# One-operator telescoping camera crane on a dolly

**Who and why**
- For television studios and rental houses. One person at the tail must swing, raise and extend a broadcast camera over a set during a take.
- Premium product, 12 a year. Quiet running and safety come before cost.

**Camera and movement**
- Camera up to 25 kg, on two 3/8-16 UNC screws; it takes 24 V, 45 W.
- Reach from the tilt axis: 24 ft (7.3 m) extended, 3.2 m or less retracted. Nose speed at least 1.5 m/s.
- Lens height from 0.3 to 4.8 m, with the camera kept upright as the arm rises.
- Remote camera pan through a full turn, and tilt from straight up to straight down, both at 80 degrees/s or more.
- The arm turns on its base without limit.

**Handling**
- The arm stays where it is left, at every length and height: at most 15 N out of balance at the tail.
- The tail sweeps within 2.5 m of the pan axis.
- Rolled and steered by hand; passes a 1.4 x 2.2 m door opening with the arm level and in line.
- Stands level on uneven floors.
- Under 800 kg complete.
- Grab rails take a 200 N push.

**Safety**
- Taking off a 25 kg camera at full reach must neither tip the crane nor let the arm swing.
- An emergency stop cuts the drives and holds the extension.
- A broken control lead must not start a move.

**Environment and supply**
- Indoor stages with live sound: not audible on a dialogue take.
- 230 V single phase, 2,300 W.
- Two operator's monitors, VESA 75 and VESA 100.

**Maker**
- A camera-support workshop with machining, sheet metal, welding, routing, printing and painting, and outside suppliers for castings, mouldings, extrusions, composites, forgings, plating, circuit boards and motion components.

The designer's answer:

**1. Balance decides the layout.**
I estimate the moving masses at 36 kg for a middle section, 28 kg for an inner section with its nose, 12 kg for the head and 25 kg for the camera. With a fixed counterweight, 4.56 m of extension would shift the balance by (36 + 2 x 65) x 2.28 x 9.81 = 3.7 kN m, about 2 kN at the operator's hands. The counterweight must therefore travel rearward as the nose goes out.

**2. Two moving stages of 2,280 mm.**
- One stage of 4,560 needs that length plus about 1.2 m of overlap in the fixed section. With a 1.9 m tail, the nose could not come in to 3.2 m.
- Three moving stages add another nested tube, and a bigger main section round it.
- Two stages put the nose pivot 2,850 to 7,410 mm from the tilt axis.

**3. The carriage moves two thirds as far as a stage.**
- Equal travel would need 760 mm more rail. Half travel would need about 75 kg more steel with a 17 kg camera.
- At two thirds, travel is 1,520 mm. Each extra kilogram of camera takes 2 / (2/3) = 3 kg on the carriage and about 1.5 kg on the tail's top rod.
- The plates hang either side of the arm, their common centre within 2 mm of the tilt axis's height. Raising those 211 kg by 0.25 m would upset the balance by 211 x 9.81 x 0.25 x sin 38° = 319 N m.
- The arm carries weights for a 17 kg camera. Plates and discs for 25 kg hang on the column.

**4. The sections nest with equal gaps.**
- They are 6061-T6 boxes of 200 x 210, 164 x 150 and 134 x 90 mm. Gaps are 24 mm above and below and 11 mm at each side, so both joints share their roller blocks and pads.
- At full reach the overhang puts 3.0 kN m on the main section's mouth. The rollers stand 1,239 mm apart, which gives 2.45 kN at the heel and 3.4 kN at the mouth, or 1.7 kN a roller.
- A 22 x 36 mm steel roller then presses at about 400 MPa. Bare aluminium would take about 280 MPa at every pass and wear, so 0.61 mm spring-steel tracks are bonded under the load rollers.
- Polyurethane-tyred rollers opposite take up play. Acetal pads guide the sides.

**5. One drum drives extension and counterweight.**
- Chain is a noise risk beside a microphone, so wire ropes move the sections and toothed belts the carriage.
- The ratio comes from the wheels: 2 x 56 / 168 = 2/3. Two fixed-length ropes double the inner section's travel.
- The 750 W servo gives 2.4 N m x 16 x 2 / 0.084 m = 914 N before losses, rated at 820 N. Gravity cancels between nose and carriage, so this accelerates about 410 kg as felt at the first stage: 2 m/s² there and 4 m/s² at the nose, less friction.
- At 3,000 rpm the nose runs at 1.65 m/s.
- The 3.2 N m brake holds 3.2 x 32 / 0.084 = 1.2 kN. A missing 25 kg camera unbalances the drive by 0.3 kN at 38 degrees.
- Paired belts link drum and carriage, so the counterweight stays coupled if the motor's belt breaks.

**6. Pan and tilt stay manual.**
- A balanced arm needs no motors here, and the operator feels the move. Both axes have lever brakes.
- Two trunnions in 35 x 72 x 17 bearings leave the main tube's bore clear for the telescope.
- Removing the camera at full reach leaves 25 x 9.81 x 7.41 = 1.82 kN m. A 16 mm plunger at 320 mm radius holds it with 5.7 kN, or 28 MPa in shear and about 125 MPa in bending across the gap to the sector. Three 12 mm dowels on a 50 mm radius pass it into the tube wall, 6.5 mm deep, at 155 MPa against a yield of 240.
- The same moment puts 98 MPa in the hollow 60 mm pan spindle. A slip ring in its bore carries the mains.

**7. The camera is levelled by its own actuator.**
- A parallel rod would have to telescope with the arm. A 3,000 N ball-screw actuator on a 135 mm lever follows the tilt encoder instead.
- Its effective lever never falls below 99 mm, so it gives 300 N m. Accelerating the nose at 4 m/s² asks for about 120 N m.
- The swing uses 166 mm of its 200 mm stroke.

**8. Pan and tilt heads share one drive.**
- A 0.32 N m motor and a 100:1 strain wave reducer give 22 N m after losses. A 25 kg camera, taken as 0.54 m long, has 25 x 0.54² / 12 = 0.6 kg m². Bringing it to 90 degrees/s in 0.2 s takes 5 N m; the rest is for the head's own inertia and friction.
- The camera's weight puts 250 N x 0.141 m = 35 N m on the tilt bearing, rated for 187 N m.
- The three-axis amplifier sits in the nose, so two 11 mm cables cross the telescope instead of separate motor leads.

**9. The dolly is a narrow welded frame.**
- Wheels stand on a 1,170 mm track and wheelbase. All four corners use the same knuckle; a tie bar fixed to a lug locks the rear pair straight.
- Jacks stand 372 mm from the centreline. They resist tipping with 650 x 9.81 x 0.372 = 2.37 kN m, against 1.82 kN m with the camera gone.
- Four turnbuckle stays stiffen the 194 mm column.

**Making twelve a year**
- Arm sections: extruded, sawn and jig-drilled. They justify dies because the fits depend on their nesting sizes.
- Dolly: sawn steel box tube and laser- or flame-cut plates, welded. Bores that must line up are reamed afterwards.
- Yoke cheeks: routed from 25.4 mm aluminium, with fine-bored bearing seats.
- Tail plates: laser-cut from 12.7 mm aluminium, with seats bored in one set-up.
- Shafts, hubs and drive housings: turned. Roller blocks, anchors and knuckles: milled.
- Tail covers: folded 1.9 mm sheet. Handrails: 32 mm tube bent at 160 mm radius.
- Bought: motors, reducers, bearings, belts, actuator, supplies and amplifiers.

**Assembly and service**
1. Weld the dolly; fit knuckles, wheels, steering, column, jacks and stays.
2. Fit the pan bearings, spindle, brake and yoke base.
3. On trestles, shim the rollers and nest the sections from the rear. Then fit trunnions, cheeks, stops, brake and lock.
4. Lower the arm onto the yoke base and bolt up the cheeks. The tilt lock stays in until the arm balances.
5. Fit rails, carriage, bridge and tail drive; tension ropes and belts. The rope studs have 60 mm of take-up.
6. Add electronics, covers, monitors, nose and head.
7. With the tilt lock in, load camera and weights by turns. Add handrails and controls, and check balance at both ends of the stroke.

**Check against the brief**
- Payload 25 kg: met, with the spare weights fitted. Even with all 65 kg at the nose, the inner section would bear 65 x 9.81 x 3.04 = 1.9 kN m, or 33 MPa of its 240 MPa yield.
- Camera mounting and supply: met; two slots take the UNC screws, and the harness carries 24 V, where 45 W takes 1.9 A of a 4 A fuse way.
- Reach: met, 7.41 m and 2.85 m. Nose speed: met at motor rating, 1.65 m/s.
- Lens height: met, 5.3 m at the upper stop; the head can bring the lens to 0.2 m before it lands.
- Upright camera: met over the full 38 degrees each way, up to about 30 degrees/s of arm tilt.
- Head: met, a full turn and 90 degrees each way, at 90 degrees/s.
- Unlimited arm pan: met, with the steering handle lifted off when the tail is low.
- Balance: missed with cameras above about 20 kg, otherwise to be tested. I estimate 15 N m with the 17 kg camera, or 8 N at 1.9 m. A camera that falls between the weight steps may be further out: with 3 kg discs alone, half a disc on the top rod would add 1.5 x 9.81 x 2.0 = 29 N m, which makes 23 N in all. The spares therefore go down to plates of 1.7 kg and discs of 1 and 0.5 kg. Half a step then adds at most 0.98 x 9.81 x 0.76 = 7 N m on the carriage and 0.24 x 9.81 x 2.0 = 5 N m on the rod, or 14 N in all with the arm level. But the discs sit 132 mm above the tilt axis: those for a 25 kg camera add 11.8 x 9.81 x 0.132 x sin 38° = 9 N m at the ends of the tilt, which makes (15 + 12 x cos 38° + 9) / 1.9 = 18 N. They need a lower place, still to be worked out, as the covers fill the tail below the rod.
- Tail sweep: met, about 2.2 m. Door: met, 1.27 m wide and 1.97 m high.
- Rolling and steering: steering is provided; rolling effort is to be tested. Each wheel carries about 190 kg of its 350 kg rating.
- Uneven floors: met, by four screw jacks whose feet reach 232 mm below the wheels.
- Mass: not shown yet. I reckon with 650 kg for tipping, the cautious side; a piece-by-piece sum is nearer 740 kg without the camera. With 25 kg on it that leaves 35 kg, too little for an estimate. The pieces must be weighed before release, and the dolly lightened if they come out over.
- Handrail: met. 200 N at mid-length gives 200 x 2,405 / 4 = 120 N m, or 61 MPa against the tube's yield of 170.
- Camera removal: met by calculation, with a tipping margin of 1.3 on the jacks. It must be done on them: on its wheels, with the tail over one of them, the crane would put 740 / 4 + 1,820 x 1.41 / (2 x 1.17 x 9.81) = 297 kg on that tyre. That would overload a 250 kg wheel, so all four have solid tyres and are rated 350 kg, for the day the jacks are forgotten. The lock engages only every 12 degrees.
- Emergency stop: designed in, to be tested. It cuts the 48 V and sets the telescope and levelling brakes.
- Broken lead: designed in, to be tested. A signal outside 0.5 to 4.5 V stops its axis.
- Noise: to be tested, the drive supply's blower first. If a microphone picks it up, that supply needs silent cooling.
- 2,300 W draw: not shown. At the controller's limit the supplies give 48 x 42 + 24 x 6.5 = 2,172 W, which asks for 94.5% efficiency. Unless their data sheets promise that, the 42 A limit must come down.
- Monitors: met, VESA 75 and 100.
- Cost: not costed.

**Trade-offs and open points**
- The head has no brakes and goes limp without power. The camera slides only fore and aft, so a centre of mass 30 mm too high or low costs the tilt motor 7 N m. An emergency stop would let such a camera swing over, so the tilt drive needs a brake that sets without power, at some cost in weight; the pan drive can stay the same but for that brake. It has to hold only 7 / 100 = 0.07 N m on the motor's shaft, but must fit between that 28 mm shaft and a 60 mm bore and leave the leads a way. Its place and the counterweight for it have still to be worked out.
- Each telescope rope works alone and needs regular inspection. If the drum's outward rope broke at full reach with the nose up, the sections would run in without the counterweight, and 3.7 x cos 38° = 2.9 kN m would tip the crane on its jacks. All four must be doubled, so that either rope of a pair holds alone; the drum grows wider, and so may the 24 mm gaps in which the sheaves lie flat.
- With the arm retracted, the cable loops hang more than a metre and need watching in low shots. Their clearance with the lens at 0.3 m has to be worked out before release; if they touch the floor, they need a take-up.
- The steering handle must be lifted off before the tail swings low over it.
- When all axes work hard, the telescope gets its peak current last.

The model that follows lacks three things: the tilt drive's brake, the doubled ropes and a lower place for the discs. These needs are missed until then, and all three hold up its release; the discs' place can be settled at the first balance test.

design.py (build123d, millimetres) builds the pieces and their assembly, and ends with product, the parts list, where each made piece names the folder of its shop programs. Its other words: bodies: what moves as one, the first standing still; joins: how the copies of a body hold; joints: a tree, each at 0 in the pose drawn; stops: copies that meet at the end of a range; loops: pins that close a linkage; couples: gears, screws, belts and cables; rolls: how it runs on the floor; cables: drawn only; order: each copy with the way it comes from, and how far; show: about six seconds of the product at work; along: threaded on before the wire is fixed; yearly: how many are made in a year; spec: the ratings, loads, sizes and flows of such a product; drives: what moves each axis; tools: tool points with their payload; unit: two parts of one bought reducer or screw; tolerances: datums, sizes and fits that matter, by piece. Part 1 of 6:

FILE: design.py
"""Telescoping camera jib, 24 ft, on a steered studio dolly."""
from contextlib import contextmanager
from functools import cache, partial
from math import asin, atan2, cos, degrees, hypot, pi, radians, sin, sqrt, tan

from build123d import *


# ---- Pose and ranges
PIVOT_Z, TILT, TILT_LIMIT = 1730, 23.5, 38
PIVOT_DROP = 20  # of the tilt axis under the arm's middle, where the tilting mass centres
STAGE_OUT, STAGE_TRAVEL, CARRIAGE_RATIO = 900, 2280, 2 / 3
HEAD_PAN = 38

# ---- Stock plate, and screws: pitch, clearance hole, counterbore
SHIM, T2, T3, WASHER_T, T5, T6, T8, T10, T13, T16, T19, T25, T38, T51 = 0.91, 1.9, 2.28, 3.04, 4.76, 6.35, 7.94, 9.53, 12.7, 15.88, 19.05, 25.4, 38.1, 50.8
PITCH = {3: 0.5, 4: 0.7, 5: 0.8, 6: 1, 8: 1.25, 10: 1.5, 12: 1.75, 16: 2, 20: 2.5, 24: 3}
CLEAR = {3: 3.4, 4: 4.5, 5: 5.5, 6: 6.6, 8: 9, 10: 11, 12: 13.5}
CBORE = {3: 6.5, 4: 8, 5: 10, 6: 11, 8: 15, 10: 18}
SIDES = (1, -1)
ROD_D, SLIP = 20, 0.24  # bright bar for handles and brackets, and its play in an inch drill's hole
PRESS = 0.04  # by which a bearing's ring or a bush is larger than its seat; less for small bearings, twice in plastics
PIN_PRESS = 0.03  # by which a dowel is larger than its reamed hole
EDGE_BREAK = 0.3  # on cut edges that a hand meets: plates are chamfered and small pieces tumbled; where it is drawn, it is filed by hand

# ---- Dolly
AXLE_Y, KING_X, WHEEL_D, TYRE_W, RIM_D = 585, 445, 290, 90, 130
BEAM_HALF, BEAM_W, BEAM_H, BEAM_WALL, BEAM_Z = 410, 80, 150, 4, 90
SILL_X, SILL_W, SILL_H, SILL_WALL, SILL_Z = 280, 60, 100, 4, 110
FORK_W, FORK_L, KING_D = 52, 90, 20
BUSH_D, BUSH_L, BUSH_FLANGE = 25, 25, 2
KNUCKLE_BACK, KNUCKLE_FACE, KNUCKLE_W, KNUCKLE_H, KNUCKLE_DOWEL = 22, 42, 50, 132, 28
STEER_X, STEER_ARM, STEER_W, STEER_Z = 150, 110, 30, 93.2
HANDLE_Z, HANDLE_L, PITMAN_Z, PITMAN_H = 800, 320, 62, 26
HANDLE_D, HANDLE_WALL, COLLAR_L = 24, 2, 16
POST_GRIP, POST_PIN, POST_PLAY = 100, 7, 0.4  # the handle lifts off its spindle, so that the tail swings over it at high tilt
AXLE_D, AXLE_ROOT, AXLE_PIN, AXLE_COLLAR, HUB_D, HUB_TRACK, HUB_L, RIM_PCD = 25, 26, 15, 6, 150, 47, 112, 96
JACK_X, JACK_Y, JACK_Z, JACK_L, JACK_LIFT, JACK_FOOT_H, JACK_SEAT = 372, 385, 135, 430, 5, 45, 12
DECK_HALF, DECK_Y0, DECK_Y1, DECK_SCREW_X = 274, 125, 543, 265
DECK_SCREWS = [(s * DECK_SCREW_X, -y) for s in SIDES for y in (150, 280, 500)]
MESH, MESH_PITCH = (36, 22), (54, 34)
RACK_Z, RACK_HALF, RACK_H, PEG_L = 515, 80, 50, 150  # holds the spare weights
STAY_FOOT, STAY_Z, LUG_W, LUG_H, EYE_W, EYE_REACH = (292, 345), 700, 40, 32, 16, 36

# ---- Column and yoke
COLUMN_D, COLUMN_WALL, COLUMN_TOP, SLEEVE_D, SLEEVE_Z, SLEEVE_H = 194, 5, 995, 210, 660, 135
FOOT_D, FOOT_PCD, RING_D, RING_PCD = 290, 260, 250, 224
INLET_Z, DOLLY_EARTH_X, YOKE_EARTH_Y = 330, -100, 64
PLATE_HOLDS = [(0, s * 120) for s in SIDES]  # tooling holes in the column's plate, under its foot
FLARE_D, FLARE_H, FLARE_ROOF, POST_D, POST_H, POST_PCD, POST_PILOT = 270, 94, 44, 146, 205, 124, 108
PAN_BEARING, SPINDLE_FLANGE, SPINDLE_PCD, SPINDLE_BORE, SLIP_RING_PCD = (60, 95, 23), 110, 90, 36, 62
LINING_T, COLLAR_SCREW_R, COLLAR_EAR, COLLAR_LEVER_X, COLLAR_TURN = 2, 65, 17, -86, -60
YOKE_GAP, YOKE_L, CHEEK_X, CHEEK_R, CAP_H, CAP_PCD = 25, 150, 162, 68, 18, 104
TRUNNION_D, TRUNNION_H, TRUNNION_PCD, TILT_BEARING = 130, 50, 100, (35, 72, 17)
# Tilt brake and lock, by radius and by angle forward of straight down. Both stand outside the weights' sweep at every tilt
SECTOR_R, SECTOR_ARC, BRAKE_R, BRAKE_ANGLE, SHOE_PIN_ANGLE, PUCK_D, PUCK_H = 342, (-44, 60), 285, 12, 4.5, 52, 8
LOCK_R, LOCK_ANGLE, LOCK_D, LOCK_STROKE, LOCK_TILTS = 320, 27, 16, 16, range(-24, 37, 12)
STOP_Y, STOP_ROD_D, STOP_SPIGOT, STOP_D, STOP_L, STOP_X, STOP_SQUASH, CHEEK_WAIST = 185, 30, (25, 12), 110, 60, 35, 4, -170  # STOP_SQUASH in degrees
FIT_SHIM = 1  # a pack of shim rings, picked at fitting for the main section's true width

# ---- Arm: width, height, side wall, flange, rear end
MAIN = (200, 210, 7, 6, -1690, 2010)
MIDDLE = (164, 150, 4, 6, -685, 3030)
INNER = (134, 90, 3, 5, 305, 4150)
GAP, RUN = 24, 0.05
TRACK_T, TRACK_L = 0.61, STAGE_TRAVEL + 110  # hard strips under the load rollers, bonded to masked metal
ROLLER_D, ROLLER_L, NEEDLE_D, NEEDLE_L, ROLLER_PIN = 22, 36, 14, 15, 10
BLOCK_W, BLOCK_L, BLOCK_H, BLOCK_SCREW, BLOCK_IN = 52, 68, 21, 26, 38
PAD_H, PAD_L, PAD_T, PAD_SCREW, PAD_JACK, PAD_IN, PAD_SHIM = 56, 64, 9.4, 20, 16, 38, 1.52
ROPE_D, ROPE_Z, SHEAVE_D, SHEAVE_W, SHEAVE_IN = 4, 14, 72, 16, 150
KEEPER_HALF, KEEPER_Y, KEEPER_SCREWS = 40, (18, 50), [(s * 28, 41) for s in SIDES]  # about a sheave's axis
ANCHOR_W, ANCHOR_L, ANCHOR_H, ANCHOR_SCREW, ANCHOR_IN, ACCESS_D = 36, 24, 22, 12, 130, 50
STUD_THREAD, STUD_L = 78, 104  # 60 of take-up
OUT1_X, IN1_X, OUT2_X, IN2_X = -20, -11, -72, 18  # where the four ropes run
RETURN_Y, RETURN_SCREWS = -42, (18, 52)
RAIL_X, RAIL_D, RAIL_BED, RAIL_BED_W, RAIL_Y0, RAIL_L, RAIL_PITCH, RAIL_CLEAR = 86, 16, 4, 10, -1670, 1820, 220, 5.8
BRIDGE_Y, BRIDGE_L, BRIDGE_Z0, BRIDGE_Z1, BRIDGE_SCREWS = 190, 80, 20, 195, [(s * 28, z) for s in SIDES for z in (35, 62, 90)]
BELT_Z, BELT_T, BELT_W, SMALL_PULLEY, LARGE_PULLEY, BELT_SPAN = 140, 4, 30, 56, 112, 153.4
IDLER_W, IDLER_SHAFT_D, IDLER_BEARING = BELT_W + 8, 20, (20, 42, 12)
BELT_X = 21  # two belts side by side carry the carriage, and two lead to them; either of a pair holds it alone
HANGER_L, HANGER_OVER, HANGER_HOLES, HANGER_HOLE, HANGER_Y = 150, 85, (136, 110), 19, (1850, 2950, 4035)
BAR_Z, LIFT_Y, LIFT_L, SADDLE, SADDLE_SCREWS = -127, 1710, 600, (120, 60, 44), [(a * 22, b * 21) for a in SIDES for b in SIDES]
HAND_X, HAND_Y, HAND_D, HAND_WALL, HAND_R, SPIGOT_D, SPIGOT_HOLE, SPIGOT_HALF = 530, 460, 32, 3.4, 160, 25, 25.4, 250
SOCKET_X, HAND_KNOB_X, LIFT_COLLAR_X = 195, 155, 125
JUNCTION_Y, HEAD_AMP_Y, LEVEL_SENSOR_Z = 4260, 4305, -150
SENSOR_X, SENSOR_Y, SENSOR_CLEATS, SENSOR_WAY = -52, (-1450, -30), (-1100, -650, -200), (-64, 110)  # each sees the carriage over its last 150

# ---- Carriage
CARRIAGE_Y, CARRIAGE_HALF, CARRIAGE_Z0, CARRIAGE_Z1 = -580, (134, 100), 128.3, 180
WEIGHT_ROD_D, WEIGHT_ROD_L, WEIGHT_ROD_Y, WEIGHT_ROD_Z = 22, 970, 57, 144
TRACK_ROLLER_X, TRACK_ROLLER_Y, BUFFER_X, BUFFER_Z, BUFFER_L = RAIL_X + 31.5, 84, 108, 160, 30
TRACK_BORE, TRACK_W, TRACK_THROW, TRACK_FLANGE = 20, 22.6, 0.75, 5
DISC_D = 160
STACK_X, WEIGHT_L, WEIGHT_TOP, WEIGHT_BOTTOM, HANGER_TOP = 238, 180, 178, -228, 220
CLAMP_L, CLAMP_T, CLAMP_HALF = 176, 8, 50  # eleven teeth for each end of each belt
CLAMP_SCREWS = [(x, y) for x in (-43, 0, 43) for y in (-78, -26, 26, 78)]
CLAMP_JACKS = [(k * BELT_X, 161) for k in (-1, 0, 1)]  # in the rear face: the outer two take up the clamp bars' end play
ROD_STUDS = [(s * 7, WEIGHT_ROD_Z) for s in SIDES]  # under them, on the rear weight rod

# ---- Tail, in (y, z) about the drum's axis
DRUM_Y, DRUM_D, DRUM_X, DRUM_TURNS, GROOVE_PITCH = -1798, 168, -17, 11, 4.5  # three dead turns stay on the drum at each end of the stroke
FERRULE_D, FERRULE_L, ROPE_BEND = 9, 24, 30
DRUM_W = DRUM_TURNS * GROOVE_PITCH + FERRULE_D
SHAFT_D, SHAFT_END_D, SHAFT_SHOULDER, SHAFT_HALF, SHAFT_BEARING, PULLEY_X = 30, 25, 98, 150, (25, 47, 12), 135.5
SHAFT_SEAT = SHAFT_BEARING[1] + 0.03  # the outer rings are bedded in retaining compound, so that they can't fret in the aluminium
GEAR_RATIO, SIDE_BELT_W, TENSIONER_D, TENSIONER_THROW, TENSIONER_H = 16, 25, 44, 5, 37.5
MOTOR_SHAFT_D, INNER_PULLEY_X, END_KEY_X, MID_KEY_X, DRUM_KEEPER = 20, 77.5, 130, 24, 138  # DRUM_KEEPER in degrees
TOP_SHAFT = (sqrt(BELT_SPAN**2 - BELT_Z**2), BELT_Z)
MOTOR_AT = (-sqrt(BELT_SPAN**2 - 45**2), -45)
TOP_ROD, CONTROL_BAR, TAIL_SPIGOT, MONITOR_ROD = (-207, 112), (-190, -196), (-147, BAR_Z), (63.3, BAR_Z)
TOP_ROD_L, CONTROL_X0, CONTROL_X1, MONITOR_ROD_L, BAR_SEAT = 465, -360, 565, 500, 5
TAIL_FLOOR, COVER_DEPTH, TAIL_SCREWS = -228, 50, [(y, s * 60) for y in (132, 162, 192) for s in SIDES]
SIDE_COVER = [(118, -227), (118, 192), (8, 192), (-216, 50), (-216, -227)]
MID_COVER = [(118, 190), (8, 190), (-212, 50), (-212, -155)]
FLANGE_SCREWS, COVER_BLOCK = (-32, -145), 14
COVER_POSTS, COVER_SCREW_X, TIE_BAR = [(-42, 84), (84, -192), (-130, -192)], 65, 20
CASE_HALF, CASE_Y0, CASE_Y1, CASE_H, CASE_HOLD_Y, CASE_SCREW_Y = 132, -185, 150, 142, (-120, 125), (-140, 110)
PANEL_W, PANEL_H, PANEL_Z = 246, 104, -72
PANEL_SCREWS = [(a * 115, b * 44) for a in SIDES for b in SIDES]
PANEL_JACKS, PANEL_SOCKETS, PANEL_SWITCHES = [(-80, 16), (-50, 16), (-20, 16)], [(20, 16), (55, 16), (88, 16)], [(10, -24), (50, -24), (88, -24)]
BOARD_W, BOARD_L, BOARD_T, BOARD_AT, BOARD_LIFT = 120, 84, 1.6, (0, -92), 10
BOARD_HOLES = [(a * 55, b * 37) for a in SIDES for b in SIDES]
MODULES_AT = {"Telescope amplifier": (50, 45), "Contactor": (-92, -75), "Fuse block": (-35, 62), "Junction box": (-100, 60)}
SUPPLIES_AT, PLUG_L = {"Drive supply": (0, -198), "Logic supply": (-20, -62)}, 6
BALLAST_Y, BALLAST_SCREWS = (-170, -92), [(s * 80, -150) for s in SIDES]
CASE_WAYS, TAIL_WAY, WAY_D = [(-62, -36), (84, -18)], (-40, -120), 26  # cable ways
BOARD_PLUGS = {"supply": (-39, -33), "stop": (-18, -33), "bus": (-2, -33), "brake": (16, -33), "limits": (37, -33), "contactor": (-51, 0), "lens": (-51, 15), "tilt": (51, 0), "controls": (28, 33), "switches": (-8, 33)}
HARNESS_D, HARNESS_Z, HARNESS_CLEATS = 11, -84, (-1280, -700, -200, 200, 600, 1100, 1560)
MAINS_Z, MAINS_CLEATS, ARM_EARTH = -88, (-200, -540, -880, -1400), (-70, -1020)  # on the right wall, above the tilt stops' reach

# ---- Power case, monitors, hand units
POWER_Y, POWER_HALF, POWER_L, POWER_H, POWER_BAR, POWER_BAR_L = -1135, 140, 66, 292, (-13, -270), 680
STOP_AT, POWER_SOCKETS, POWER_SCREW_Z = (25, -120), (-130, -165, -200, -235), (-40, -250)
SMALL_MONITOR, SMALL_MONITOR_AT = (280, 45, 215), (316, 80)
LARGE_MONITOR, LARGE_MONITOR_AT = (355, 50, 280), (335, -160)
CLAMP_W, CLAMP_R, CLAMP_BACK, CLAMP_SCREW = 34, 18, 32, 10
SLIT, SLIT_SCREW, SLIT_END, SLIT_BORE = 2, 17, 26, ROD_D + 0.03  # of the hand units' clamps, from the bar's axis
CONTROL_LEAN, ZOOM_X, ROCKER_X, JOYSTICK_X = 22, 200, 282, 540
ZOOM_UNIT, ROCKER_UNIT, JOY_BOX = (36, 40, -105, -5), (36, 30, -190, -62), (82, 45, 86)

# ---- Nose and head
NOSE_PIVOT, NOSE_ROOT, NOSE_SCREWS = (4650, -12), 4030, [(y, s * 22) for y in (4060, 4130) for s in SIDES]
CLEVIS_Y, CLEVIS_H, CLEVIS_SCREWS = 4115, 85, [(a * 32, b * 18) for a in SIDES for b in SIDES]
CLEVIS_BASE_SCREWS = [(s * 46, y) for s in SIDES for y in (-50, -12, 25)]
LEVER, DROP, BRACKET_L, BASE_SCREW_Y, BRACKET_ROD_D = 135, 270, 140, 52, 15
DRIVE_D, DRIVE_L, DRIVE_NECK_D, DRIVE_NECK_L, DRIVE_PCD, DRIVE_OUT = 114, 40, 78, 42, 102, 46
REDUCER_D, REDUCER_SEAT, REDUCER_PCD, OUTPUT_PCD, STATOR_D, LID_PCD, NECK_L = 90, 12, 81, 44, 60, 69, 16
CRANK_TUBE, CRANK_BACK, CRANK_KNEE, CRANK_REACH, CRANK_DROP, CRANK_FOOT, MOUNT_L = (70, 50, 4), 42, 45, 262, 585, 52, 56
CRADLE_W, CRADLE_DROP, CRADLE_FAR, SLIDE_Y0, SLIDE_Y1 = 76, 165, -50, -210, 130

# ---- Sizes that follow
BEAM_TOP, SILL_TOP = BEAM_Z + BEAM_H, SILL_Z + SILL_H
COLUMN_Z = SILL_Z + T16
FLARE_Z = COLUMN_TOP + T16
POST_Z = FLARE_Z + FLARE_H
YOKE_Z = POST_Z + POST_H + YOKE_GAP
CHEEK_H = PIVOT_Z - YOKE_Z - T25
STAY_R = hypot(*STAY_FOOT)
STAY_RUN = (SLEEVE_D / 2 + LUG_H - STAY_R, STAY_Z - SILL_TOP - LUG_H)
STEER_LOCK = degrees(atan2(KING_X - BEAM_HALF, BEAM_W / 2) - asin(STEER_W / 2 / hypot(KING_X - BEAM_HALF, BEAM_W / 2)))
HALF_W, TOP = MAIN[0] / 2, MAIN[1] / 2
STOP_Z = -(TOP - PIVOT_DROP + STOP_D / 2 + STOP_Y * sin(radians(TILT_LIMIT))) / cos(radians(TILT_LIMIT))
RAIL_Z = TOP + RAIL_BED + RAIL_D / 2
RAIL_HOLES = [30 + k * RAIL_PITCH for k in range(9)]
TUBE_END = MAIN[4] - DRUM_Y
PLATE_X = HALF_W + T13
TAIL_STOP = CARRIAGE_Y - CARRIAGE_RATIO * (STAGE_TRAVEL - STAGE_OUT) - CARRIAGE_HALF[1] - BUFFER_L - DRUM_Y
NOSE_X = INNER[0] / 2 - INNER[2]
BRACKET_X = NOSE_X + T2
LEVER_TIP = (NOSE_PIVOT[0] + LEVER * sin(radians(TILT)), NOSE_PIVOT[1] + LEVER * cos(radians(TILT)))
ACTUATOR_RUN = (LEVER_TIP[0] - CLEVIS_Y, LEVER_TIP[1] - INNER[1] / 2 - CLEVIS_H)
CRADLE_X = CRANK_REACH - CRANK_TUBE[0] / 2 - MOUNT_L - DRIVE_OUT - NECK_L

ALU, ALU_SHEET, ACETAL = "aluminium 6061-T6", "aluminium 5052-H32", "acetal (POM)"
STEEL, SHAFT_STEEL, GROUND_STEEL, STAINLESS = "mild steel S235", "alloy steel 42CrMo4", "hardened shaft steel", "stainless steel 303"
BLACK, ANODISED, GREY, BRIGHT, ZINC = "#1b1b1d paint", "black anodised", "#6b6d70 paint", "stainless steel", "zinc steel"
X, Y, Z = Vector(1, 0, 0), Vector(0, 1, 0), Vector(0, 0, 1)
CUT = Mode.SUBTRACT
PIECES, SHAPES = {}, {}


# ======================================================================= features
def made(name, material, finish, **more):
    """Lists a piece that the shop makes."""
    def listed(maker):
        SHAPES[name] = cache(maker)
        PIECES[name] = {"folder": name.lower().replace(" ", "_"), "material": material, "finish": finish, **more}
        return SHAPES[name]
    return listed


def bought(name, sold_as, finish=None, **more):
    """Lists a piece that is bought."""
    def listed(maker):
        SHAPES[name] = cache(maker)
        PIECES[name] = {"bought": sold_as, **({"finish": finish} if finish else {}), **more}
        return SHAPES[name]
    return listed


def thread(d, start, end, male=False, pitch=None):
    return {"male": male, "d": d, "pitch": pitch or PITCH[d], "from": list(start), "to": list(end)}


def aim(point, along):
    """A place at the point whose z axis runs along the given way."""
    along = Vector(along).normalized()
    return Plane(Vector(point), x_dir=Y if abs(along.X) > 0.99 else X - along * along.X, z_dir=along).location


def ring(pcd, count, start=0):
    return [(pcd / 2 * cos(radians(start + 360 * k / count)), pcd / 2 * sin(radians(start + 360 * k / count))) for k in range(count)]


def below(r, angle):
    """A place (y, z) at a radius from the tilt axis, an angle forward of straight down."""
    return r * sin(radians(angle)), -r * cos(radians(angle))


def at_z(z, points):
    return [(a, b, z) for a, b in points]


def at_x(x, points):
    return [(x, a, b) for a, b in points]


def at_y(y, points):
    return [(a, y, b) for a, b in points]


def outline(points, radius=0, plane=Plane.XY):
    """A sketch through the corners; a third number gives a corner a radius of its own."""
    with BuildSketch() as sketch:
        area = sum(a[0] * b[1] - a[1] * b[0] for a, b in zip(points, [*points[1:], points[0]]))
        Polygon(*[p[:2] for p in (points if area > 0 else points[::-1])], align=None)
        for p in points:
            if r := (p[2] if len(p) > 2 else radius):
                fillet(sketch.vertices().sort_by_distance((p[0], p[1], 0))[0], r)
    return plane * sketch.sketch


def oblong(a0, a1, b0, b1, radius=0, plane=Plane.XY):
    return outline([(a0, b0), (a1, b0), (a1, b1), (a0, b1)], radius, plane)


def hull(circles, plane=Plane.XY):
    """The outline drawn tight round circles (a, b, radius), given anticlockwise."""
    touch = []
    for (a, b, r), (c, d, s) in zip(circles, [*circles[1:], circles[0]]):
        turn = atan2(d - b, c - a) - pi / 2 + asin((r - s) / hypot(c - a, d - b))
        touch.append(((a + r * cos(turn), b + r * sin(turn)), (c + s * cos(turn), d + s * sin(turn))))
    with BuildSketch() as sketch:
        with BuildLine():
            for (p, q), (following, _) in zip(touch, [*touch[1:], touch[0]]):
                TangentArc(q, following, tangent=Line(p, q) % 1)
        make_face()
    return plane * sketch.sketch


def block(x0, x1, y0, y1, z0, z1, radius=0, mode=Mode.ADD):
    extrude(oblong(x0, x1, y0, y1, radius, Plane.XY.offset(z0)), z1 - z0, dir=Z, mode=mode)


def boss(points, along, d, length, mode=Mode.ADD):
    with Locations(*[aim(p, along) for p in points]):
        Cylinder(d / 2, length, align=(Align.CENTER, Align.CENTER, Align.MIN), mode=mode)


def holes(points, along, d, depth, bore=None, sink=0):
    """Holes from the points along a way. bore: (diameter, depth) of a counterbore; sink: diameter of a 90 degree mouth."""
    boss(points, along, d, depth, CUT)
    if bore:
        boss(points, along, *bore, CUT)
    if sink:
        with Locations(*[aim(p, along) for p in points]):
            Cone(sink / 2, d / 2, (sink - d) / 2, align=(Align.CENTER, Align.CENTER, Align.MIN), mode=CUT)


def turned(profile, edge=0.5, mode=Mode.ADD):
    """Revolves corners (diameter, z) about Z. Square outside corners get a lead-in; a third number gives a corner its own."""
    points = [Vector(p[0] / 2, p[1]) for p in profile]
    around = list(zip([points[-1], *points], points, [*points[1:], points[0]]))
    sense, corners = sum(p.cross(b).Z for _, p, b in around), []
    for (a, p, b), given in zip(around, profile):
        square = p.X > 0 and (p - a).cross(b - p).Z * sense > 0 and abs((p - a).dot(b - p)) < 1e-6
        size = given[2] if len(given) > 2 else min(edge, (a - p).length / 2.5, (b - p).length / 2.5) * square
        corners += [p + (a - p).normalized() * size, p + (b - p).normalized() * size] if size else [p]
    revolve(outline([(p.X, p.Y) for p in corners], plane=Plane.XZ), Axis.Z, mode=mode)


def sleeve(d, bore, length, edge=0.5, z=0):
    turned([(bore, z), (d, z), (d, z + length), (bore, z + length)], edge)


def tube(w, h, side, flange, radius, plane, length):
    """A box section on the plane, drawn along its normal."""
    extrude(oblong(-w / 2, w / 2, -h / 2, h / 2, radius, plane), length)
    extrude(oblong(side - w / 2, w / 2 - side, flange - h / 2, h / 2 - flange, max(radius - side, 1), plane), length, mode=CUT)


def break_ends(axis):
    """The edge break on both sawn ends."""
    ends = faces().filter_by(axis).sort_by(axis)
    chamfer(ends[0].edges() + ends[-1].edges(), EDGE_BREAK)


def strip(points, t, r, half, edge_break=0):
    """Sheet folded along X through outside corners (y, z), given anticlockwise."""
    p = [Vector(q) for q in points]
    normals = [Z.cross((b - a).normalized()) for a, b in zip(p, p[1:])]
    inside = [q + (m + n) * (t / (1 + m.dot(n))) for q, m, n in zip(p, [normals[0], *normals], [*normals, normals[-1]])]
    bent = lambda line, radius: [(q.X, q.Y, radius * (0 < k < len(line) - 1)) for k, q in enumerate(line)]
    extrude(outline(bent(p, r + t) + bent(inside, r)[::-1], plane=Plane.YZ), half, both=True)
    if edge_break:
        chamfer(faces().filter_by(lambda f: any(abs(e.length - t) < 0.01 for e in f.edges())).edges(), edge_break)


def tray(points, t, r, depth, edge_break, plane=Plane.XY):
    """Sheet with a flange folded up on every side of the outside corners, given anticlockwise; each corner is relieved."""
    p = [Vector(q) for q in points]
    ways = [(b - a).normalized() for a, b in zip(p, [*p[1:], p[0]])]
    half = [tan(radians(a.get_angle(b)) / 2) for a, b in zip([ways[-1], *ways], ways)]
    floor = [q + (w * k + Z.cross(w)) * (r + t) for q, w, k in zip(p, ways, half)]
    extrude(outline([(q.X, q.Y) for q in floor], plane=plane), t, dir=plane.z_dir)
    for a, b, w, k0, k1 in zip(floor, [*floor[1:], floor[0]], ways, half, [*half[1:], half[0]]):
        edge = Plane(plane.location * Plane(a, x_dir=w).location)
        length, foot = (b - a).length, r + t
        revolve(edge * oblong(t, length - t, 0, t, plane=Plane.XZ), Axis(edge.from_local_coords((0, 0, foot)), -edge.x_dir), 90)
        extrude(edge * oblong(0.3 - r * k0, length + r * k1 - 0.3, -foot, -r, plane=Plane.XY.offset(foot)), depth - foot, dir=plane.z_dir)
    if edge_break:
        chamfer(edges().filter_by(lambda e: e.geom_type == GeomType.CIRCLE or plane.to_local_coords(e.center()).Z > depth / 2), edge_break)


# ======================================================================= standard parts
HEADS = {"ISO4762": ("Cap screw", {3: 5.5, 4: 7, 5: 8.5, 6: 10, 8: 13, 10: 16, 12: 18}), "ISO7380": ("Button screw", {3: 5.7, 4: 7.6, 5: 9.5, 6: 10.5, 8: 14}),
         "ISO10642": ("Countersunk screw", {4: 8.96, 5: 11.2, 6: 13.44, 8: 17.92}), "ISO4026": ("Set screw", {})}
CAP, BUTTON, SUNK, SET = HEADS
SINK = HEADS[SUNK][1]
NUTS = {"ISO4032": ("Nut", {4: (7, 3.2), 6: (10, 5.2), 12: (18, 10.8)}), "ISO7040": ("Lock nut", {6: (10, 7), 16: (24, 19.6), 20: (30, 24)})}
WASHERS = {10: (10.5, 20, 2), 12: (13, 24, 2.5), 16: (17, 30, 3), 20: (21, 37, 3)}
BALL_BEARINGS = {"6002": (15, 32, 9), "6004": IDLER_BEARING, "6005": SHAFT_BEARING, "6203": (17, 40, 12), "6205": (25, 52, 15)}


def make_screw(kind, d, length):
    head = HEADS[kind][1].get(d)
    top = {CAP: lambda: [(d, 0), (head, 0), (head, 0.9 * d), (0.9 * head, d), (0, d)], SET: lambda: [(d, 0), (0, 0)],
           BUTTON: lambda: [(d, 0), (head, 0), (head, 0.08 * d), (0.9 * head, 0.22 * d), (0.4 * head, 0.55 * d), (0, 0.55 * d)],
           SUNK: lambda: [(d, (d - head) / 2), (head, 0), (0, 0)]}[kind]()
    with BuildPart() as part:
        turned([(0, -length), (d, -length, min(0.6, 0.12 * d)), *top], 0)
        socket = {CAP: (0.8, 0.55), BUTTON: (0.6, 0.35), SUNK: (0.6, 0.4), SET: (0.5, 0.6)}[kind]
        with BuildSketch(Plane.XY.offset(top[-1][1])):
            RegularPolygon(socket[0] * d / 2, 6, major_radius=False)
        extrude(amount=-socket[1] * d, mode=CUT)
    return part.part


def make_hexagon(flats, height, bore):
    with BuildPart() as part:
        with BuildSketch():
            RegularPolygon(flats / 2, 6, major_radius=False)
            Circle(bore / 2, mode=CUT)
        extrude(amount=height)
    return part.part


def make_sleeve(d, bore, length, edge=0.3, z=0):
    with BuildPart() as part:
        sleeve(d, bore, length, edge, z)
    return part.part


def make_key(w, h, length):
    with BuildPart() as part:
        with BuildSketch():
            SlotOverall(length, w)
        extrude(amount=h)
    return part.part


def make_knob(d, length, across):
    with BuildPart() as part:
        turned([(0, -length), (d, -length), (d, 0), (0.5 * across, 0), (0.5 * across, 0.2 * across), (across, 0.3 * across), (across, 0.5 * across), (0, 0.5 * across)])
        holes(at_z(0, ring(1.2 * across, 5)), Z, 0.4 * across, across)
    return part.part


def make_lever(d, stud, length):
    with BuildPart() as part:
        turned([(0, -stud), (d, -stud), (d, 0), (2 * d, 0), (2 * d, 2 * d), (0, 2 * d)])
        extrude(hull([(0, 0, 0.8 * d), (0, -length, 0.55 * d)], Plane.XY.offset(1.2 * d)), 0.7 * d)
    return part.part


def make_bush(d, bore, length):
    """Its flange lies on z = 0."""
    with BuildPart() as part:
        turned([(bore, -length), (d + 2 * PRESS, -length), (d + 2 * PRESS, 0), (d + 2.5, 0), (d + 2.5, 1.5), (bore, 1.5)], 0.3)
    return part.part


def standard(name, sold_as, maker, *sizes, **more):
    bought(name, sold_as, **more)(partial(maker, *sizes))
    return name


def screw(kind, d, length, locked=False):
    return standard(f"{HEADS[kind][0]} M{d}x{length}" + ", thread lock" * locked, f"{kind} M{d}x{length}", make_screw, kind, d, length, finish="blackened steel" if kind in (SUNK, SET) else ZINC)


def nut(kind, d):
    return standard(f"{NUTS[kind][0]} M{d}", f"{kind} M{d}", make_hexagon, *NUTS[kind][1][d], d)


def washer(d):
    return standard(f"Washer M{d}", f"ISO7089 M{d}", make_sleeve, WASHERS[d][1], WASHERS[d][0], WASHERS[d][2], 0)


def dowel(d, length):
    return standard(f"Dowel {d}x{length}", f"ISO2338 {d}x{length}", make_sleeve, d, 0, length)


def shim(bore, d):
    return standard(f"Shim ring {bore}", f"shim rings {bore} x {d}, 0 to 2 thick in steps of 0.1", make_sleeve, d, bore + 0.1, FIT_SHIM, 0, finish="steel", material="spring steel")


def key(w, h, length):
    return standard(f"Key {w}x{length}", f"parallel key DIN 6885 A {w} x {h} x {length}", make_key, w, h, length, finish="steel", material="steel C45")


def knob(d, length, across):
    return standard(f"Knob M{d}x{length}", f"star knob {across} with stud M{d} x {length} and brass thrust tip", make_knob, d, length, across,
                    finish="black plastic", grams=round(across**2 / 40 + d * d * length / 160), threads=[thread(d, (0, 0, 0), (0, 0, -length), True)])


def lever(d, stud, length):
    return standard(f"Clamping lever M{d}", f"adjustable flat clamping lever {length} with stud M{d} x {stud}", make_lever, d, stud, length,
                    finish=BLACK, material="zinc", threads=[thread(d, (0, 0, 0), (0, 0, -stud), True)])


def bush(d, bore, length, kind="Cable bush"):
    return standard(f"{kind} {d}", f"ribbed nylon {kind.lower()} for a {d} mm hole, bore {bore}", make_bush, d, bore, length, finish="black plastic", material="PA6")


def seat_of(bearing, tight=1):
    """Diameter and depth of the seat that a bearing is pressed into."""
    return bearing[1] - tight * PRESS, bearing[2]


def rings(number, sizes=None, sold_as=None):
    """The inner and the outer ring of a bearing."""
    bore, d, width = sizes or BALL_BEARINGS[number]
    split, more = bore + 0.32 * (d - bore), dict(finish="steel", material="bearing steel 100Cr6") if sold_as else {}
    return (standard(f"Bearing {number} inner ring", sold_as or f"BEARING {number}", make_sleeve, split, bore, width, **more),
            standard(f"Bearing {number} outer ring", sold_as or f"BEARING {number}", make_sleeve, d, split + 0.1, width, **more))


# ======================================================================= dolly
def axle_beam(steered):
    with BuildPart() as part:
        tube(BEAM_W, BEAM_H, BEAM_WALL, BEAM_WALL, 2 * BEAM_WALL, Plane.YZ.offset(-BEAM_HALF), 2 * BEAM_HALF)
        break_ends(Axis.X)
        if steered:
            holes([(STEER_X, 0, BEAM_H / 2)], -Z, BUSH_D, BEAM_H)
    return part.part


@made("Front beam", STEEL, BLACK)
def make_front_beam():
    return axle_beam(True)


@made("Rear beam", STEEL, BLACK)
def make_rear_beam():
    return axle_beam(False)


@made("Sill", STEEL, BLACK)
def make_sill():
    half = AXLE_Y - BEAM_W / 2
    with BuildPart() as part:
        tube(SILL_W, SILL_H, SILL_WALL, SILL_WALL, 2 * SILL_WALL, Plane.XZ.offset(-half), 2 * half)
        holes([(x - SILL_X, s * y, SILL_H / 2) for x, y in DECK_SCREWS if x > 0 for s in SIDES], -Z, 4, SILL_WALL)  # at both ends: either sill fits either side
        holes([(0, 0, -SILL_H / 2)], Z, 8, SILL_WALL)  # vent
    return part.part


@made("Column plate", STEEL, BLACK)
def make_column_plate():
    half = SILL_X + SILL_W / 2 + 8
    with BuildPart() as part:
        extrude(outline([(a * x, a * y) for a in SIDES for x, y in ((half, -90), (half, 90), (110, 150), (-110, 150))], 10), T16)
        holes(at_z(0, ring(FOOT_PCD, 8, 22.5)), Z, 12, T16, sink=13)
        holes([(0, 0, T16)], -Z, 150, T16)
        holes([(s * SILL_X, 0, T16) for s in SIDES], -Z, 20, T16)
        holes([(DOLLY_EARTH_X, 0, T16)], -Z, 4, T16)
        holes(at_z(T16, PLATE_HOLDS), -Z, CLEAR[6], T16)
    return part.part


@made("Fork plate", STEEL, BLACK)
def make_fork_plate():
    with BuildPart() as part:
        extrude(hull([(0, 0, FORK_W / 2), (5 - FORK_L, FORK_W / 2 - 5, 5), (5 - FORK_L, 5 - FORK_W / 2, 5)]), T13)
        holes([(0, 0, T13)], -Z, KING_D, T13)
    return part.part


@made("Lock lug", STEEL, BLACK)
def make_lock_lug():  # holds the rear tie bar straight
    with BuildPart() as part:
        extrude(outline([(-25, BEAM_W / 2 - STEER_ARM, 0), (25, BEAM_W / 2 - STEER_ARM, 0), (14, 16), (-14, 16)], 8), T19)
        holes([(0, 0, T19)], -Z, 8, T19)
    return part.part


@made("Jack bracket", STEEL, BLACK, threads=[thread(24, (0, 0, 0), (0, 0, T51))])
def make_jack_bracket():
    root = SILL_X + SILL_W / 2 - JACK_X
    with BuildPart() as part:
        extrude(outline([(root, -65, 0), (28, -24), (28, 24), (root, 65, 0)], 15), T51)
        holes([(0, 0, T51)], -Z, 24, T51)
    return part.part


@bought("Jack screw", "threaded rod M24 x 430, zinc plated", ZINC, material="mild steel S235", threads=[thread(24, (0, 0, 0), (0, 0, JACK_L), True)])
def make_jack_screw():
    return make_sleeve(24, 0, JACK_L, 1.5)


@bought("Jack foot", "swivel levelling pad 110, ball joint with tapped socket M24, 30 kN", ZINC, material="mild steel S235", threads=[thread(24, (0, 0, JACK_FOOT_H), (0, 0, 6))])
def make_jack_foot():
    with BuildPart() as part:
        turned([(0, 0), (110, 0), (110, 6), (44, 18), (40, JACK_FOOT_H), (24, JACK_FOOT_H, 0), (24, 6), (0, 6)])
    return part.part


@made("Jack head", STEEL, ZINC, threads=[thread(24, (0, 0, 0), (0, 0, 40))])
def make_jack_head():  # for a 32 mm spanner
    return make_hexagon(32, 40, 24)


@made("Stay lug", STEEL, BLACK)
def make_stay_lug():
    with BuildPart() as part:
        extrude(outline([(-LUG_W / 2, -LUG_H, 0), (LUG_W / 2, -LUG_H, 0), (LUG_W / 2, 19), (-LUG_W / 2, 19)], 18), T13)
        holes([(0, 0, T13)], -Z, 12, T13)
    return part.part


@made("Stay", ALU, ANODISED)
def make_stay():  # a turnbuckle: its upper end is tapped left-hand
    length = hypot(*STAY_RUN) - 2 * EYE_REACH
    with BuildPart() as part:
        boss([(0, 0, 0)], Z, 26, length)
        holes([(0, 0, 0)], Z, 12, 32)
        holes([(0, 0, length)], -Z, 12, 32)
        holes([(-13, 0, length / 2)], X, 8, 26)
    return part.part


def make_rod_end():
    with BuildPart() as part:
        boss([(-EYE_W / 2, 0, 0)], X, 32, EYE_W)
        boss([(0, 0, 0)], Z, 12, 58)
        holes([(-EYE_W / 2, 0, 0)], X, 12.1, EYE_W)
    return part.part


ROD_ENDS = [standard(f"{hand} rod end", f"rod end, eye 12, male M12 {hand.lower()}", make_rod_end, finish="chrome", material="steel C45", threads=[thread(12, (0, 0, 22), (0, 0, 58), True)])
            for hand in ("Right-hand", "Left-hand")]
LEFT_NUT = standard("Left-hand nut M12", "hexagon nut DIN 934 M12 left-hand", make_hexagon, *NUTS["ISO4032"][1][12], 12, finish=ZINC, material=STEEL, threads=[thread(12, (0, 0, 0), (0, 0, 10.8))])


@made("Deck", ALU_SHEET, BLACK)
def make_deck():  # its diamond tread is cut through
    (w, h), (across, along) = MESH, MESH_PITCH
    with BuildPart() as part:
        with BuildSketch():
            add(oblong(-DECK_HALF, DECK_HALF, -DECK_Y1, -DECK_Y0, 8))
            with Locations((0, -(DECK_Y0 + DECK_Y1) / 2)):
                for columns, rows in ((9, 11), (8, 10)):
                    with GridLocations(across, along, columns, rows):
                        Polygon((w / 2, 0), (0, h / 2), (-w / 2, 0), (0, -h / 2), mode=CUT)
        extrude(amount=T6)
        holes(at_z(T6, DECK_SCREWS), -Z, CLEAR[4], T6)
    return part.part


@made("Knuckle", STEEL, "blackened steel")
def make_knuckle():
    with BuildPart() as part:
        block(-KNUCKLE_BACK, KNUCKLE_FACE, -KNUCKLE_W / 2, KNUCKLE_W / 2, 0, KNUCKLE_H, 8)
        holes([(0, 0, KNUCKLE_H)], -Z, BUSH_D, KNUCKLE_H)
        holes([(KNUCKLE_DOWEL, 0, 0)], Z, 8 - PIN_PRESS, 15)
        holes([(KNUCKLE_FACE, 0, WHEEL_D / 2 - STEER_Z - T13)], -X, AXLE_D, AXLE_ROOT + 1, sink=AXLE_D + 1)
        holes([(KNUCKLE_FACE - AXLE_PIN, KNUCKLE_W / 2, WHEEL_D / 2 - STEER_Z - T13)], -Y, 6 - PIN_PRESS, KNUCKLE_W)
    return part.part


@made("Steering arm", STEEL, "blackened steel")
def make_steering_arm():
    w = STEER_W / 2
    with BuildPart() as part:
        extrude(outline([(-21, -22), (KNUCKLE_FACE, -22), (KNUCKLE_FACE, 20), (w, 32), (w, STEER_ARM + w, 14), (-w, STEER_ARM + w, 14), (-w, 26), (-21, 18)], 6), T13)
        holes([(0, 0, T13)], -Z, BUSH_D, T13)
        holes([(KNUCKLE_DOWEL, 0, T13)], -Z, 8 - PIN_PRESS, T13)
        holes([(0, STEER_ARM, T13)], -Z, 8, T13)
    return part.part


@bought("Flanged bush", "flanged bronze bush 20 x 25 x 25", "bronze", material="sintered bronze")
def make_flanged_bush():
    with BuildPart() as part:
        turned([(KING_D + 0.03, -BUSH_L), (BUSH_D + PRESS, -BUSH_L), (BUSH_D + PRESS, 0), (32, 0), (32, BUSH_FLANGE), (KING_D + 0.03, BUSH_FLANGE)], 0.4)
    return part.part


def kingpin(head):
    grip = BEAM_H + 2 * T13 - 1
    with BuildPart() as part:
        turned([(0, -grip - 28), (16, -grip - 28, 1.5), (16, -grip - 4, 0), (13, -grip - 4), (13, -grip), (KING_D - 0.04, -grip), (KING_D - 0.04, 0), (26, 0), (26, head), (0, head)])
    return part.part


KING_THREAD = [thread(16, (0, 0, -BEAM_H - 2 * T13 - 27), (0, 0, -BEAM_H - 2 * T13 - 3), True)]


@made("Front kingpin", SHAFT_STEEL, "blackened steel", threads=KING_THREAD)
def make_front_kingpin():
    return kingpin(75)


@made("Rear kingpin", SHAFT_STEEL, ZINC, threads=KING_THREAD)
def make_rear_kingpin():
    return kingpin(20)


@made("Stub axle", SHAFT_STEEL, "steel", threads=[thread(20, (0, 0, AXLE_COLLAR + HUB_L + 3), (0, 0, AXLE_COLLAR + HUB_L + 29), True)])
def make_stub_axle():
    end = AXLE_COLLAR + HUB_L - 1
    with BuildPart() as part:
        turned([(0, -AXLE_ROOT), (AXLE_D + PRESS, -AXLE_ROOT), (AXLE_D + PRESS, 0), (32, 0), (32, AXLE_COLLAR), (AXLE_D, AXLE_COLLAR), (AXLE_D, end), (16.4, end), (16.4, end + 5), (20, end + 5, 0), (20, end + 30, 1.8), (0, end + 30)])
        holes([(AXLE_D / 2 + 1, 0, -AXLE_PIN)], -X, 6 - PIN_PRESS, AXLE_D + 2)
    return part.part


@made("Wheel hub", ALU, "#2f6b2c paint")
def make_wheel_hub():
    seat, width = seat_of(BALL_BEARINGS["6205"], 0.6)
    with BuildPart() as part:
        turned([(seat, 0), (HUB_D - 14, 0), (HUB_D - 14, 8), (HUB_D, 8), (HUB_D, 18), (HUB_D - 16, 24), (HUB_D - 16, 32), (HUB_D, 38), (HUB_D, HUB_TRACK), (68, HUB_TRACK), (68, HUB_L),
                (seat, HUB_L), (seat, HUB_L - width), (45, HUB_L - width), (45, width), (seat, width)])
        holes(at_z(HUB_TRACK, ring(RIM_PCD, 4, 45)), -Z, 8, 22)
    return part.part


@made("Hub spacer", STEEL, "steel")
def make_hub_spacer():
    return make_sleeve(32, AXLE_D + 0.2, HUB_L - 2 * BALL_BEARINGS["6205"][2])


WHEEL = "wheel 4.10/3.50-5, grey ribbed solid rubber tyre on a rim, 350 kg"  # 297 kg if the camera comes off with the jacks up


@bought("Tyre", WHEEL, "#a9adb0 rubber", material="rubber", grams=4900)
def make_tyre():
    r, ribs = WHEEL_D / 2, (-27, -14, 0, 14, 27)
    with BuildPart() as part:
        revolve(outline([(RIM_D / 2, 8, 0), (100, 0, 60), (r, 3, 22), (r, TYRE_W - 3, 22), (100, TYRE_W, 60), (RIM_D / 2, TYRE_W - 8, 0)], plane=Plane.XZ), Axis.Z)
        for z in ribs:
            revolve(oblong(r - 5, r + 1, TYRE_W / 2 + z - 1.5, TYRE_W / 2 + z + 1.5, plane=Plane.XZ), Axis.Z, mode=CUT)
    return part.part


@bought("Rim", WHEEL, "#b9bcbe paint", material=ALU, grams=600)
def make_rim():
    with BuildPart() as part:
        turned([(68.2, 0), (RIM_D, 0), (RIM_D, TYRE_W - 4), (RIM_D - 8, TYRE_W - 4), (RIM_D - 12, 8), (68.2, 8)])
        holes(at_z(8, ring(RIM_PCD, 4, 45)), -Z, CLEAR[8], 8)
    return part.part


@made("Tie bar", STEEL, "blackened steel")
def make_tie_bar():
    with BuildPart() as part:
        block(-KING_X - 16, KING_X + 16, -15, 15, 0, T10, 12)
        holes([(x, 0, T10) for x in (-KING_X, STEER_X, KING_X)], -Z, 10, T10)
    return part.part


@bought("Shoulder screw", "shoulder screw ISO 7379 10 x 10, M8", "blackened steel", material=SHAFT_STEEL, threads=[thread(8, (0, 0, 0), (0, 0, -11), True)])
def make_shoulder_screw():
    with BuildPart() as part:
        turned([(0, -11), (8, -11), (8, 0), (9.95, 0), (9.95, 10), (16, 10), (16, 17), (0, 17)], 0.3)
    return part.part


@made("Pitman arm", STEEL, "blackened steel")
def make_pitman_arm():
    low = STEER_Z - 0.5 - T10 - PITMAN_Z
    with BuildPart() as part:
        extrude(hull([(0, 0, 20), (0, -STEER_ARM, 14)]), low)
        boss([(0, 0, 0)], Z, 34, PITMAN_H - 0.1)
        holes([(0, 0, PITMAN_H - 0.1)], -Z, ROD_D + 0.03, PITMAN_H, sink=ROD_D + 1.5)
        holes([(0, -STEER_ARM, low)], -Z, 8, low)
        holes([(0, 20, 10)], -Y, 6 - PIN_PRESS, 42)
    return part.part


POST_SEAT = BEAM_TOP + BUSH_FLANGE + COLLAR_L


@made("Steering spindle", SHAFT_STEEL, "blackened steel")
def make_steering_spindle():
    seat, top = POST_SEAT - PITMAN_Z, HANDLE_D - 2 * HANDLE_WALL - POST_PLAY
    with BuildPart() as part:
        turned([(0, 0), (ROD_D, 0), (ROD_D, seat - 1, 0), (top, seat), (top, seat + POST_GRIP), (0, seat + POST_GRIP)], 1)
        holes([(0, ROD_D / 2, 10)], -Y, 6 - PIN_PRESS, ROD_D)
        holes([(ROD_D / 2, 0, seat + POST_PIN)], -X, 6 - PIN_PRESS, ROD_D)  # square to the push on the handle, in the neutral axis
    return part.part


@made("Steering post", SHAFT_STEEL, BLACK)
def make_steering_post():
    with BuildPart() as part:
        sleeve(HANDLE_D, HANDLE_D - 2 * HANDLE_WALL, HANDLE_Z - HANDLE_D / 2 - POST_SEAT, 0)
        with BuildSketch(Plane.XZ):  # drops over the spindle's cross pin
            SlotOverall(2 * (POST_PIN + 5), 6.2, rotation=90)
        extrude(amount=HANDLE_D, both=True, mode=CUT)
    return part.part


@made("Steering handle", STEEL, BLACK)
def make_steering_handle():
    with BuildPart() as part:
        boss([(-HANDLE_L / 2, 0, 0)], X, HANDLE_D, HANDLE_L)
        holes([(-HANDLE_L / 2, 0, 0)], X, HANDLE_D - 2 * HANDLE_WALL, HANDLE_L)
    return part.part


@bought("Handle plug", "ribbed plug for 24 x 2 tube", "black plastic", material="LDPE")
def make_handle_plug():
    with BuildPart() as part:
        turned([(16, -10), (20 + 2 * PRESS, -10), (20 + 2 * PRESS, 0), (24, 0), (24, 3, 1.5), (0, 3), (0, 0), (16, 0)])
    return part.part


def collar(bore, d=40):
    with BuildPart() as part:
        sleeve(d, bore, COLLAR_L, 0.8)
        holes([(d / 2, 0, COLLAR_L / 2)], -X, 8, d / 2)
    return part.part


@made("Post collar", STEEL, ZINC)
def make_post_collar():
    return collar(ROD_D + SLIP)


# ======================================================================= column and yoke
@made("Column tube", STEEL, BLACK)
def make_column_tube():
    with BuildPart() as part:
        sleeve(COLUMN_D, COLUMN_D - 2 * COLUMN_WALL, COLUMN_TOP - COLUMN_Z, 0)
        holes([(-COLUMN_D / 2, 0, INLET_Z - COLUMN_Z)], X, 20, 10)  # mains inlet
    return part.part


def flange(d, bore, pcd, count, size):
    with BuildPart() as part:
        sleeve(d, bore, T16, 0)
        holes(at_z(T16, ring(pcd, count, 180 / count)), -Z, CLEAR[size], T16)
    return part.part


@made("Column foot", STEEL, BLACK)
def make_column_foot():
    return flange(FOOT_D, 160, FOOT_PCD, 8, 12)


@made("Column ring", STEEL, BLACK)
def make_column_ring():
    return flange(RING_D, 160, RING_PCD, 6, 10)


@made("Stay sleeve", STEEL, BLACK)
def make_stay_sleeve():
    return make_sleeve(SLEEVE_D, COLUMN_D + 0.1, SLEEVE_H, 1)


@made("Weight rack", STEEL, BLACK)
def make_weight_rack():
    with BuildPart() as part:
        extrude(oblong(-RACK_HALF, RACK_HALF, -RACK_H / 2, RACK_H / 2, 6, Plane.XZ), T13, dir=Y)
        holes([(s * WEIGHT_ROD_Y, T13, 0) for s in SIDES], -Y, ROD_D + SLIP, T13, sink=ROD_D + 10)  # weld chamfers, dressed flush
    return part.part


@made("Rack peg", STEEL, BLACK)
def make_rack_peg():
    return bright_rod(PEG_L)


@made("Flared collar", ALU, ANODISED)
def make_flared_collar():
    with BuildPart() as part:
        turned([(160, 0), (FLARE_D, 0, 3), (FLARE_D, 34), (POST_D + 8, FLARE_H - 4), (POST_D + 8, FLARE_H), (POST_PILOT, FLARE_H), (POST_PILOT, FLARE_H - FLARE_ROOF), (160, FLARE_H - FLARE_ROOF)], 1)
        holes(at_z(0, ring(RING_PCD, 6, 30)), Z, 10, 26)
        holes(at_z(FLARE_H, ring(POST_PCD, 6)), -Z, CLEAR[8], FLARE_ROOF)
    return part.part


COLLAR_SCREWS = [(COLLAR_SCREW_R * cos(radians(12)), s * COLLAR_SCREW_R * sin(radians(12))) for s in SIDES]


@made("Pan housing", ALU, ANODISED)
def make_pan_housing():
    seat, width = seat_of(PAN_BEARING, 1.5)
    with BuildPart() as part:
        turned([(seat, -4), (POST_PILOT - 0.05, -4), (POST_PILOT - 0.05, 0), (POST_D, 0), (POST_D, POST_H), (seat, POST_H), (seat, POST_H - width), (85, POST_H - width), (85, width - 4), (seat, width - 4)])
        holes(at_z(0, ring(POST_PCD, 6)), Z, 8, 24)
        holes(at_z(POST_H, COLLAR_SCREWS), -Z, 8, 20)
    return part.part


@made("Pan spindle", "steel C45", "steel", threads=[thread(60, (0, 0, -YOKE_GAP - POST_H - 22), (0, 0, -YOKE_GAP - POST_H - 3), True, 2)])
def make_pan_spindle():
    end, (d, _, width) = -YOKE_GAP - POST_H - 22, PAN_BEARING
    seats = [(d, end + 20), (d + 0.03, end + 20, 0), (d + 0.03, -YOKE_GAP - width), (d + 0.06, -YOKE_GAP - width, 0), (d + 0.06, -YOKE_GAP)]
    with BuildPart() as part:
        turned([(SPINDLE_BORE, end), (d, end, 1.5), *seats, (70, -YOKE_GAP), (70, 2 - YOKE_GAP), (SPINDLE_FLANGE, 2 - YOKE_GAP), (SPINDLE_FLANGE, 0), (49.96, 0), (49.96, 6), (SPINDLE_BORE, 6)])
        holes(at_z(0, ring(SPINDLE_PCD, 6)), -Z, 10, YOKE_GAP - 2)
    return part.part

@bought("Spindle nut", "bearing locknut KM12, M60 x 2, self-locking", "steel", material="steel C45", threads=[thread(60, (0, 0, 0), (0, 0, 11), pitch=2)])
def make_spindle_nut():
    with BuildPart() as part:
        turned([(60, 0), (70, 0), (80, 3), (80, 11), (60, 11)], 0)
        holes(at_z(0, ring(82, 4)), Z, 7, 11)
    return part.part


@made("Pan brake collar", STEEL, "blackened steel")
def make_pan_brake_collar():  # slit, and drawn shut on the spindle's flange
    tip = COLLAR_LEVER_X - 12
    with BuildPart() as part:
        with BuildSketch():
            Circle(POST_D / 2)
            add(oblong(tip, 0, -COLLAR_EAR, COLLAR_EAR, 3))
            Circle(SPINDLE_FLANGE / 2 + LINING_T, mode=CUT)
            add(oblong(tip, 0, -2, 2), mode=CUT)
        extrude(amount=T16)
        holes(at_z(T16, COLLAR_SCREWS), -Z, CLEAR[8], T16)
        holes([(COLLAR_LEVER_X, -COLLAR_EAR, T16 / 2)], Y, CLEAR[8], COLLAR_EAR)
        holes([(COLLAR_LEVER_X, COLLAR_EAR, T16 / 2)], -Y, 8, COLLAR_EAR)
    return part.part


@bought("Pan brake lining", "rubber-cork friction lining 2 x 13, by the metre", "#5a4632 rubber", material="cork")
def make_pan_brake_lining():
    with BuildPart() as part:
        sleeve(SPINDLE_FLANGE + 2 * LINING_T - 0.06, SPINDLE_FLANGE - 0.2, 13, 0, 2.5)
        block(-POST_D / 2, 0, -4, 4, 0, T16, mode=CUT)
    return part.part


SLIP_RING, SLIP_RING_SCREWS = "capsule slip ring, 3 ways, 250 V 20 A, flange 72", ring(SLIP_RING_PCD, 3, 30)


@bought("Slip ring case", SLIP_RING, "black plastic", grams=90)
def make_slip_ring_case():
    with BuildPart() as part:
        turned([(14.1, -60), (32, -60), (32, 0), (72, 0), (72, 4), (20, 4), (20, 12), (0, 12), (0, -10), (24.1, -10), (24.1, -54), (14.1, -54)], 0.3)
        holes(at_z(4, SLIP_RING_SCREWS), -Z, CLEAR[4], 4)
    return part.part


@bought("Slip ring rotor", SLIP_RING, "black plastic", grams=50)
def make_slip_ring_rotor():
    with BuildPart() as part:
        turned([(0, -70), (14, -70), (14, -53.9), (24, -53.9), (24, -10.1), (0, -10.1)], 0.3)
    return part.part


CHEEK_SCREWS, STOP_RODS = (-48, 0, 48), [(s * STOP_Y, STOP_Z) for s in SIDES]
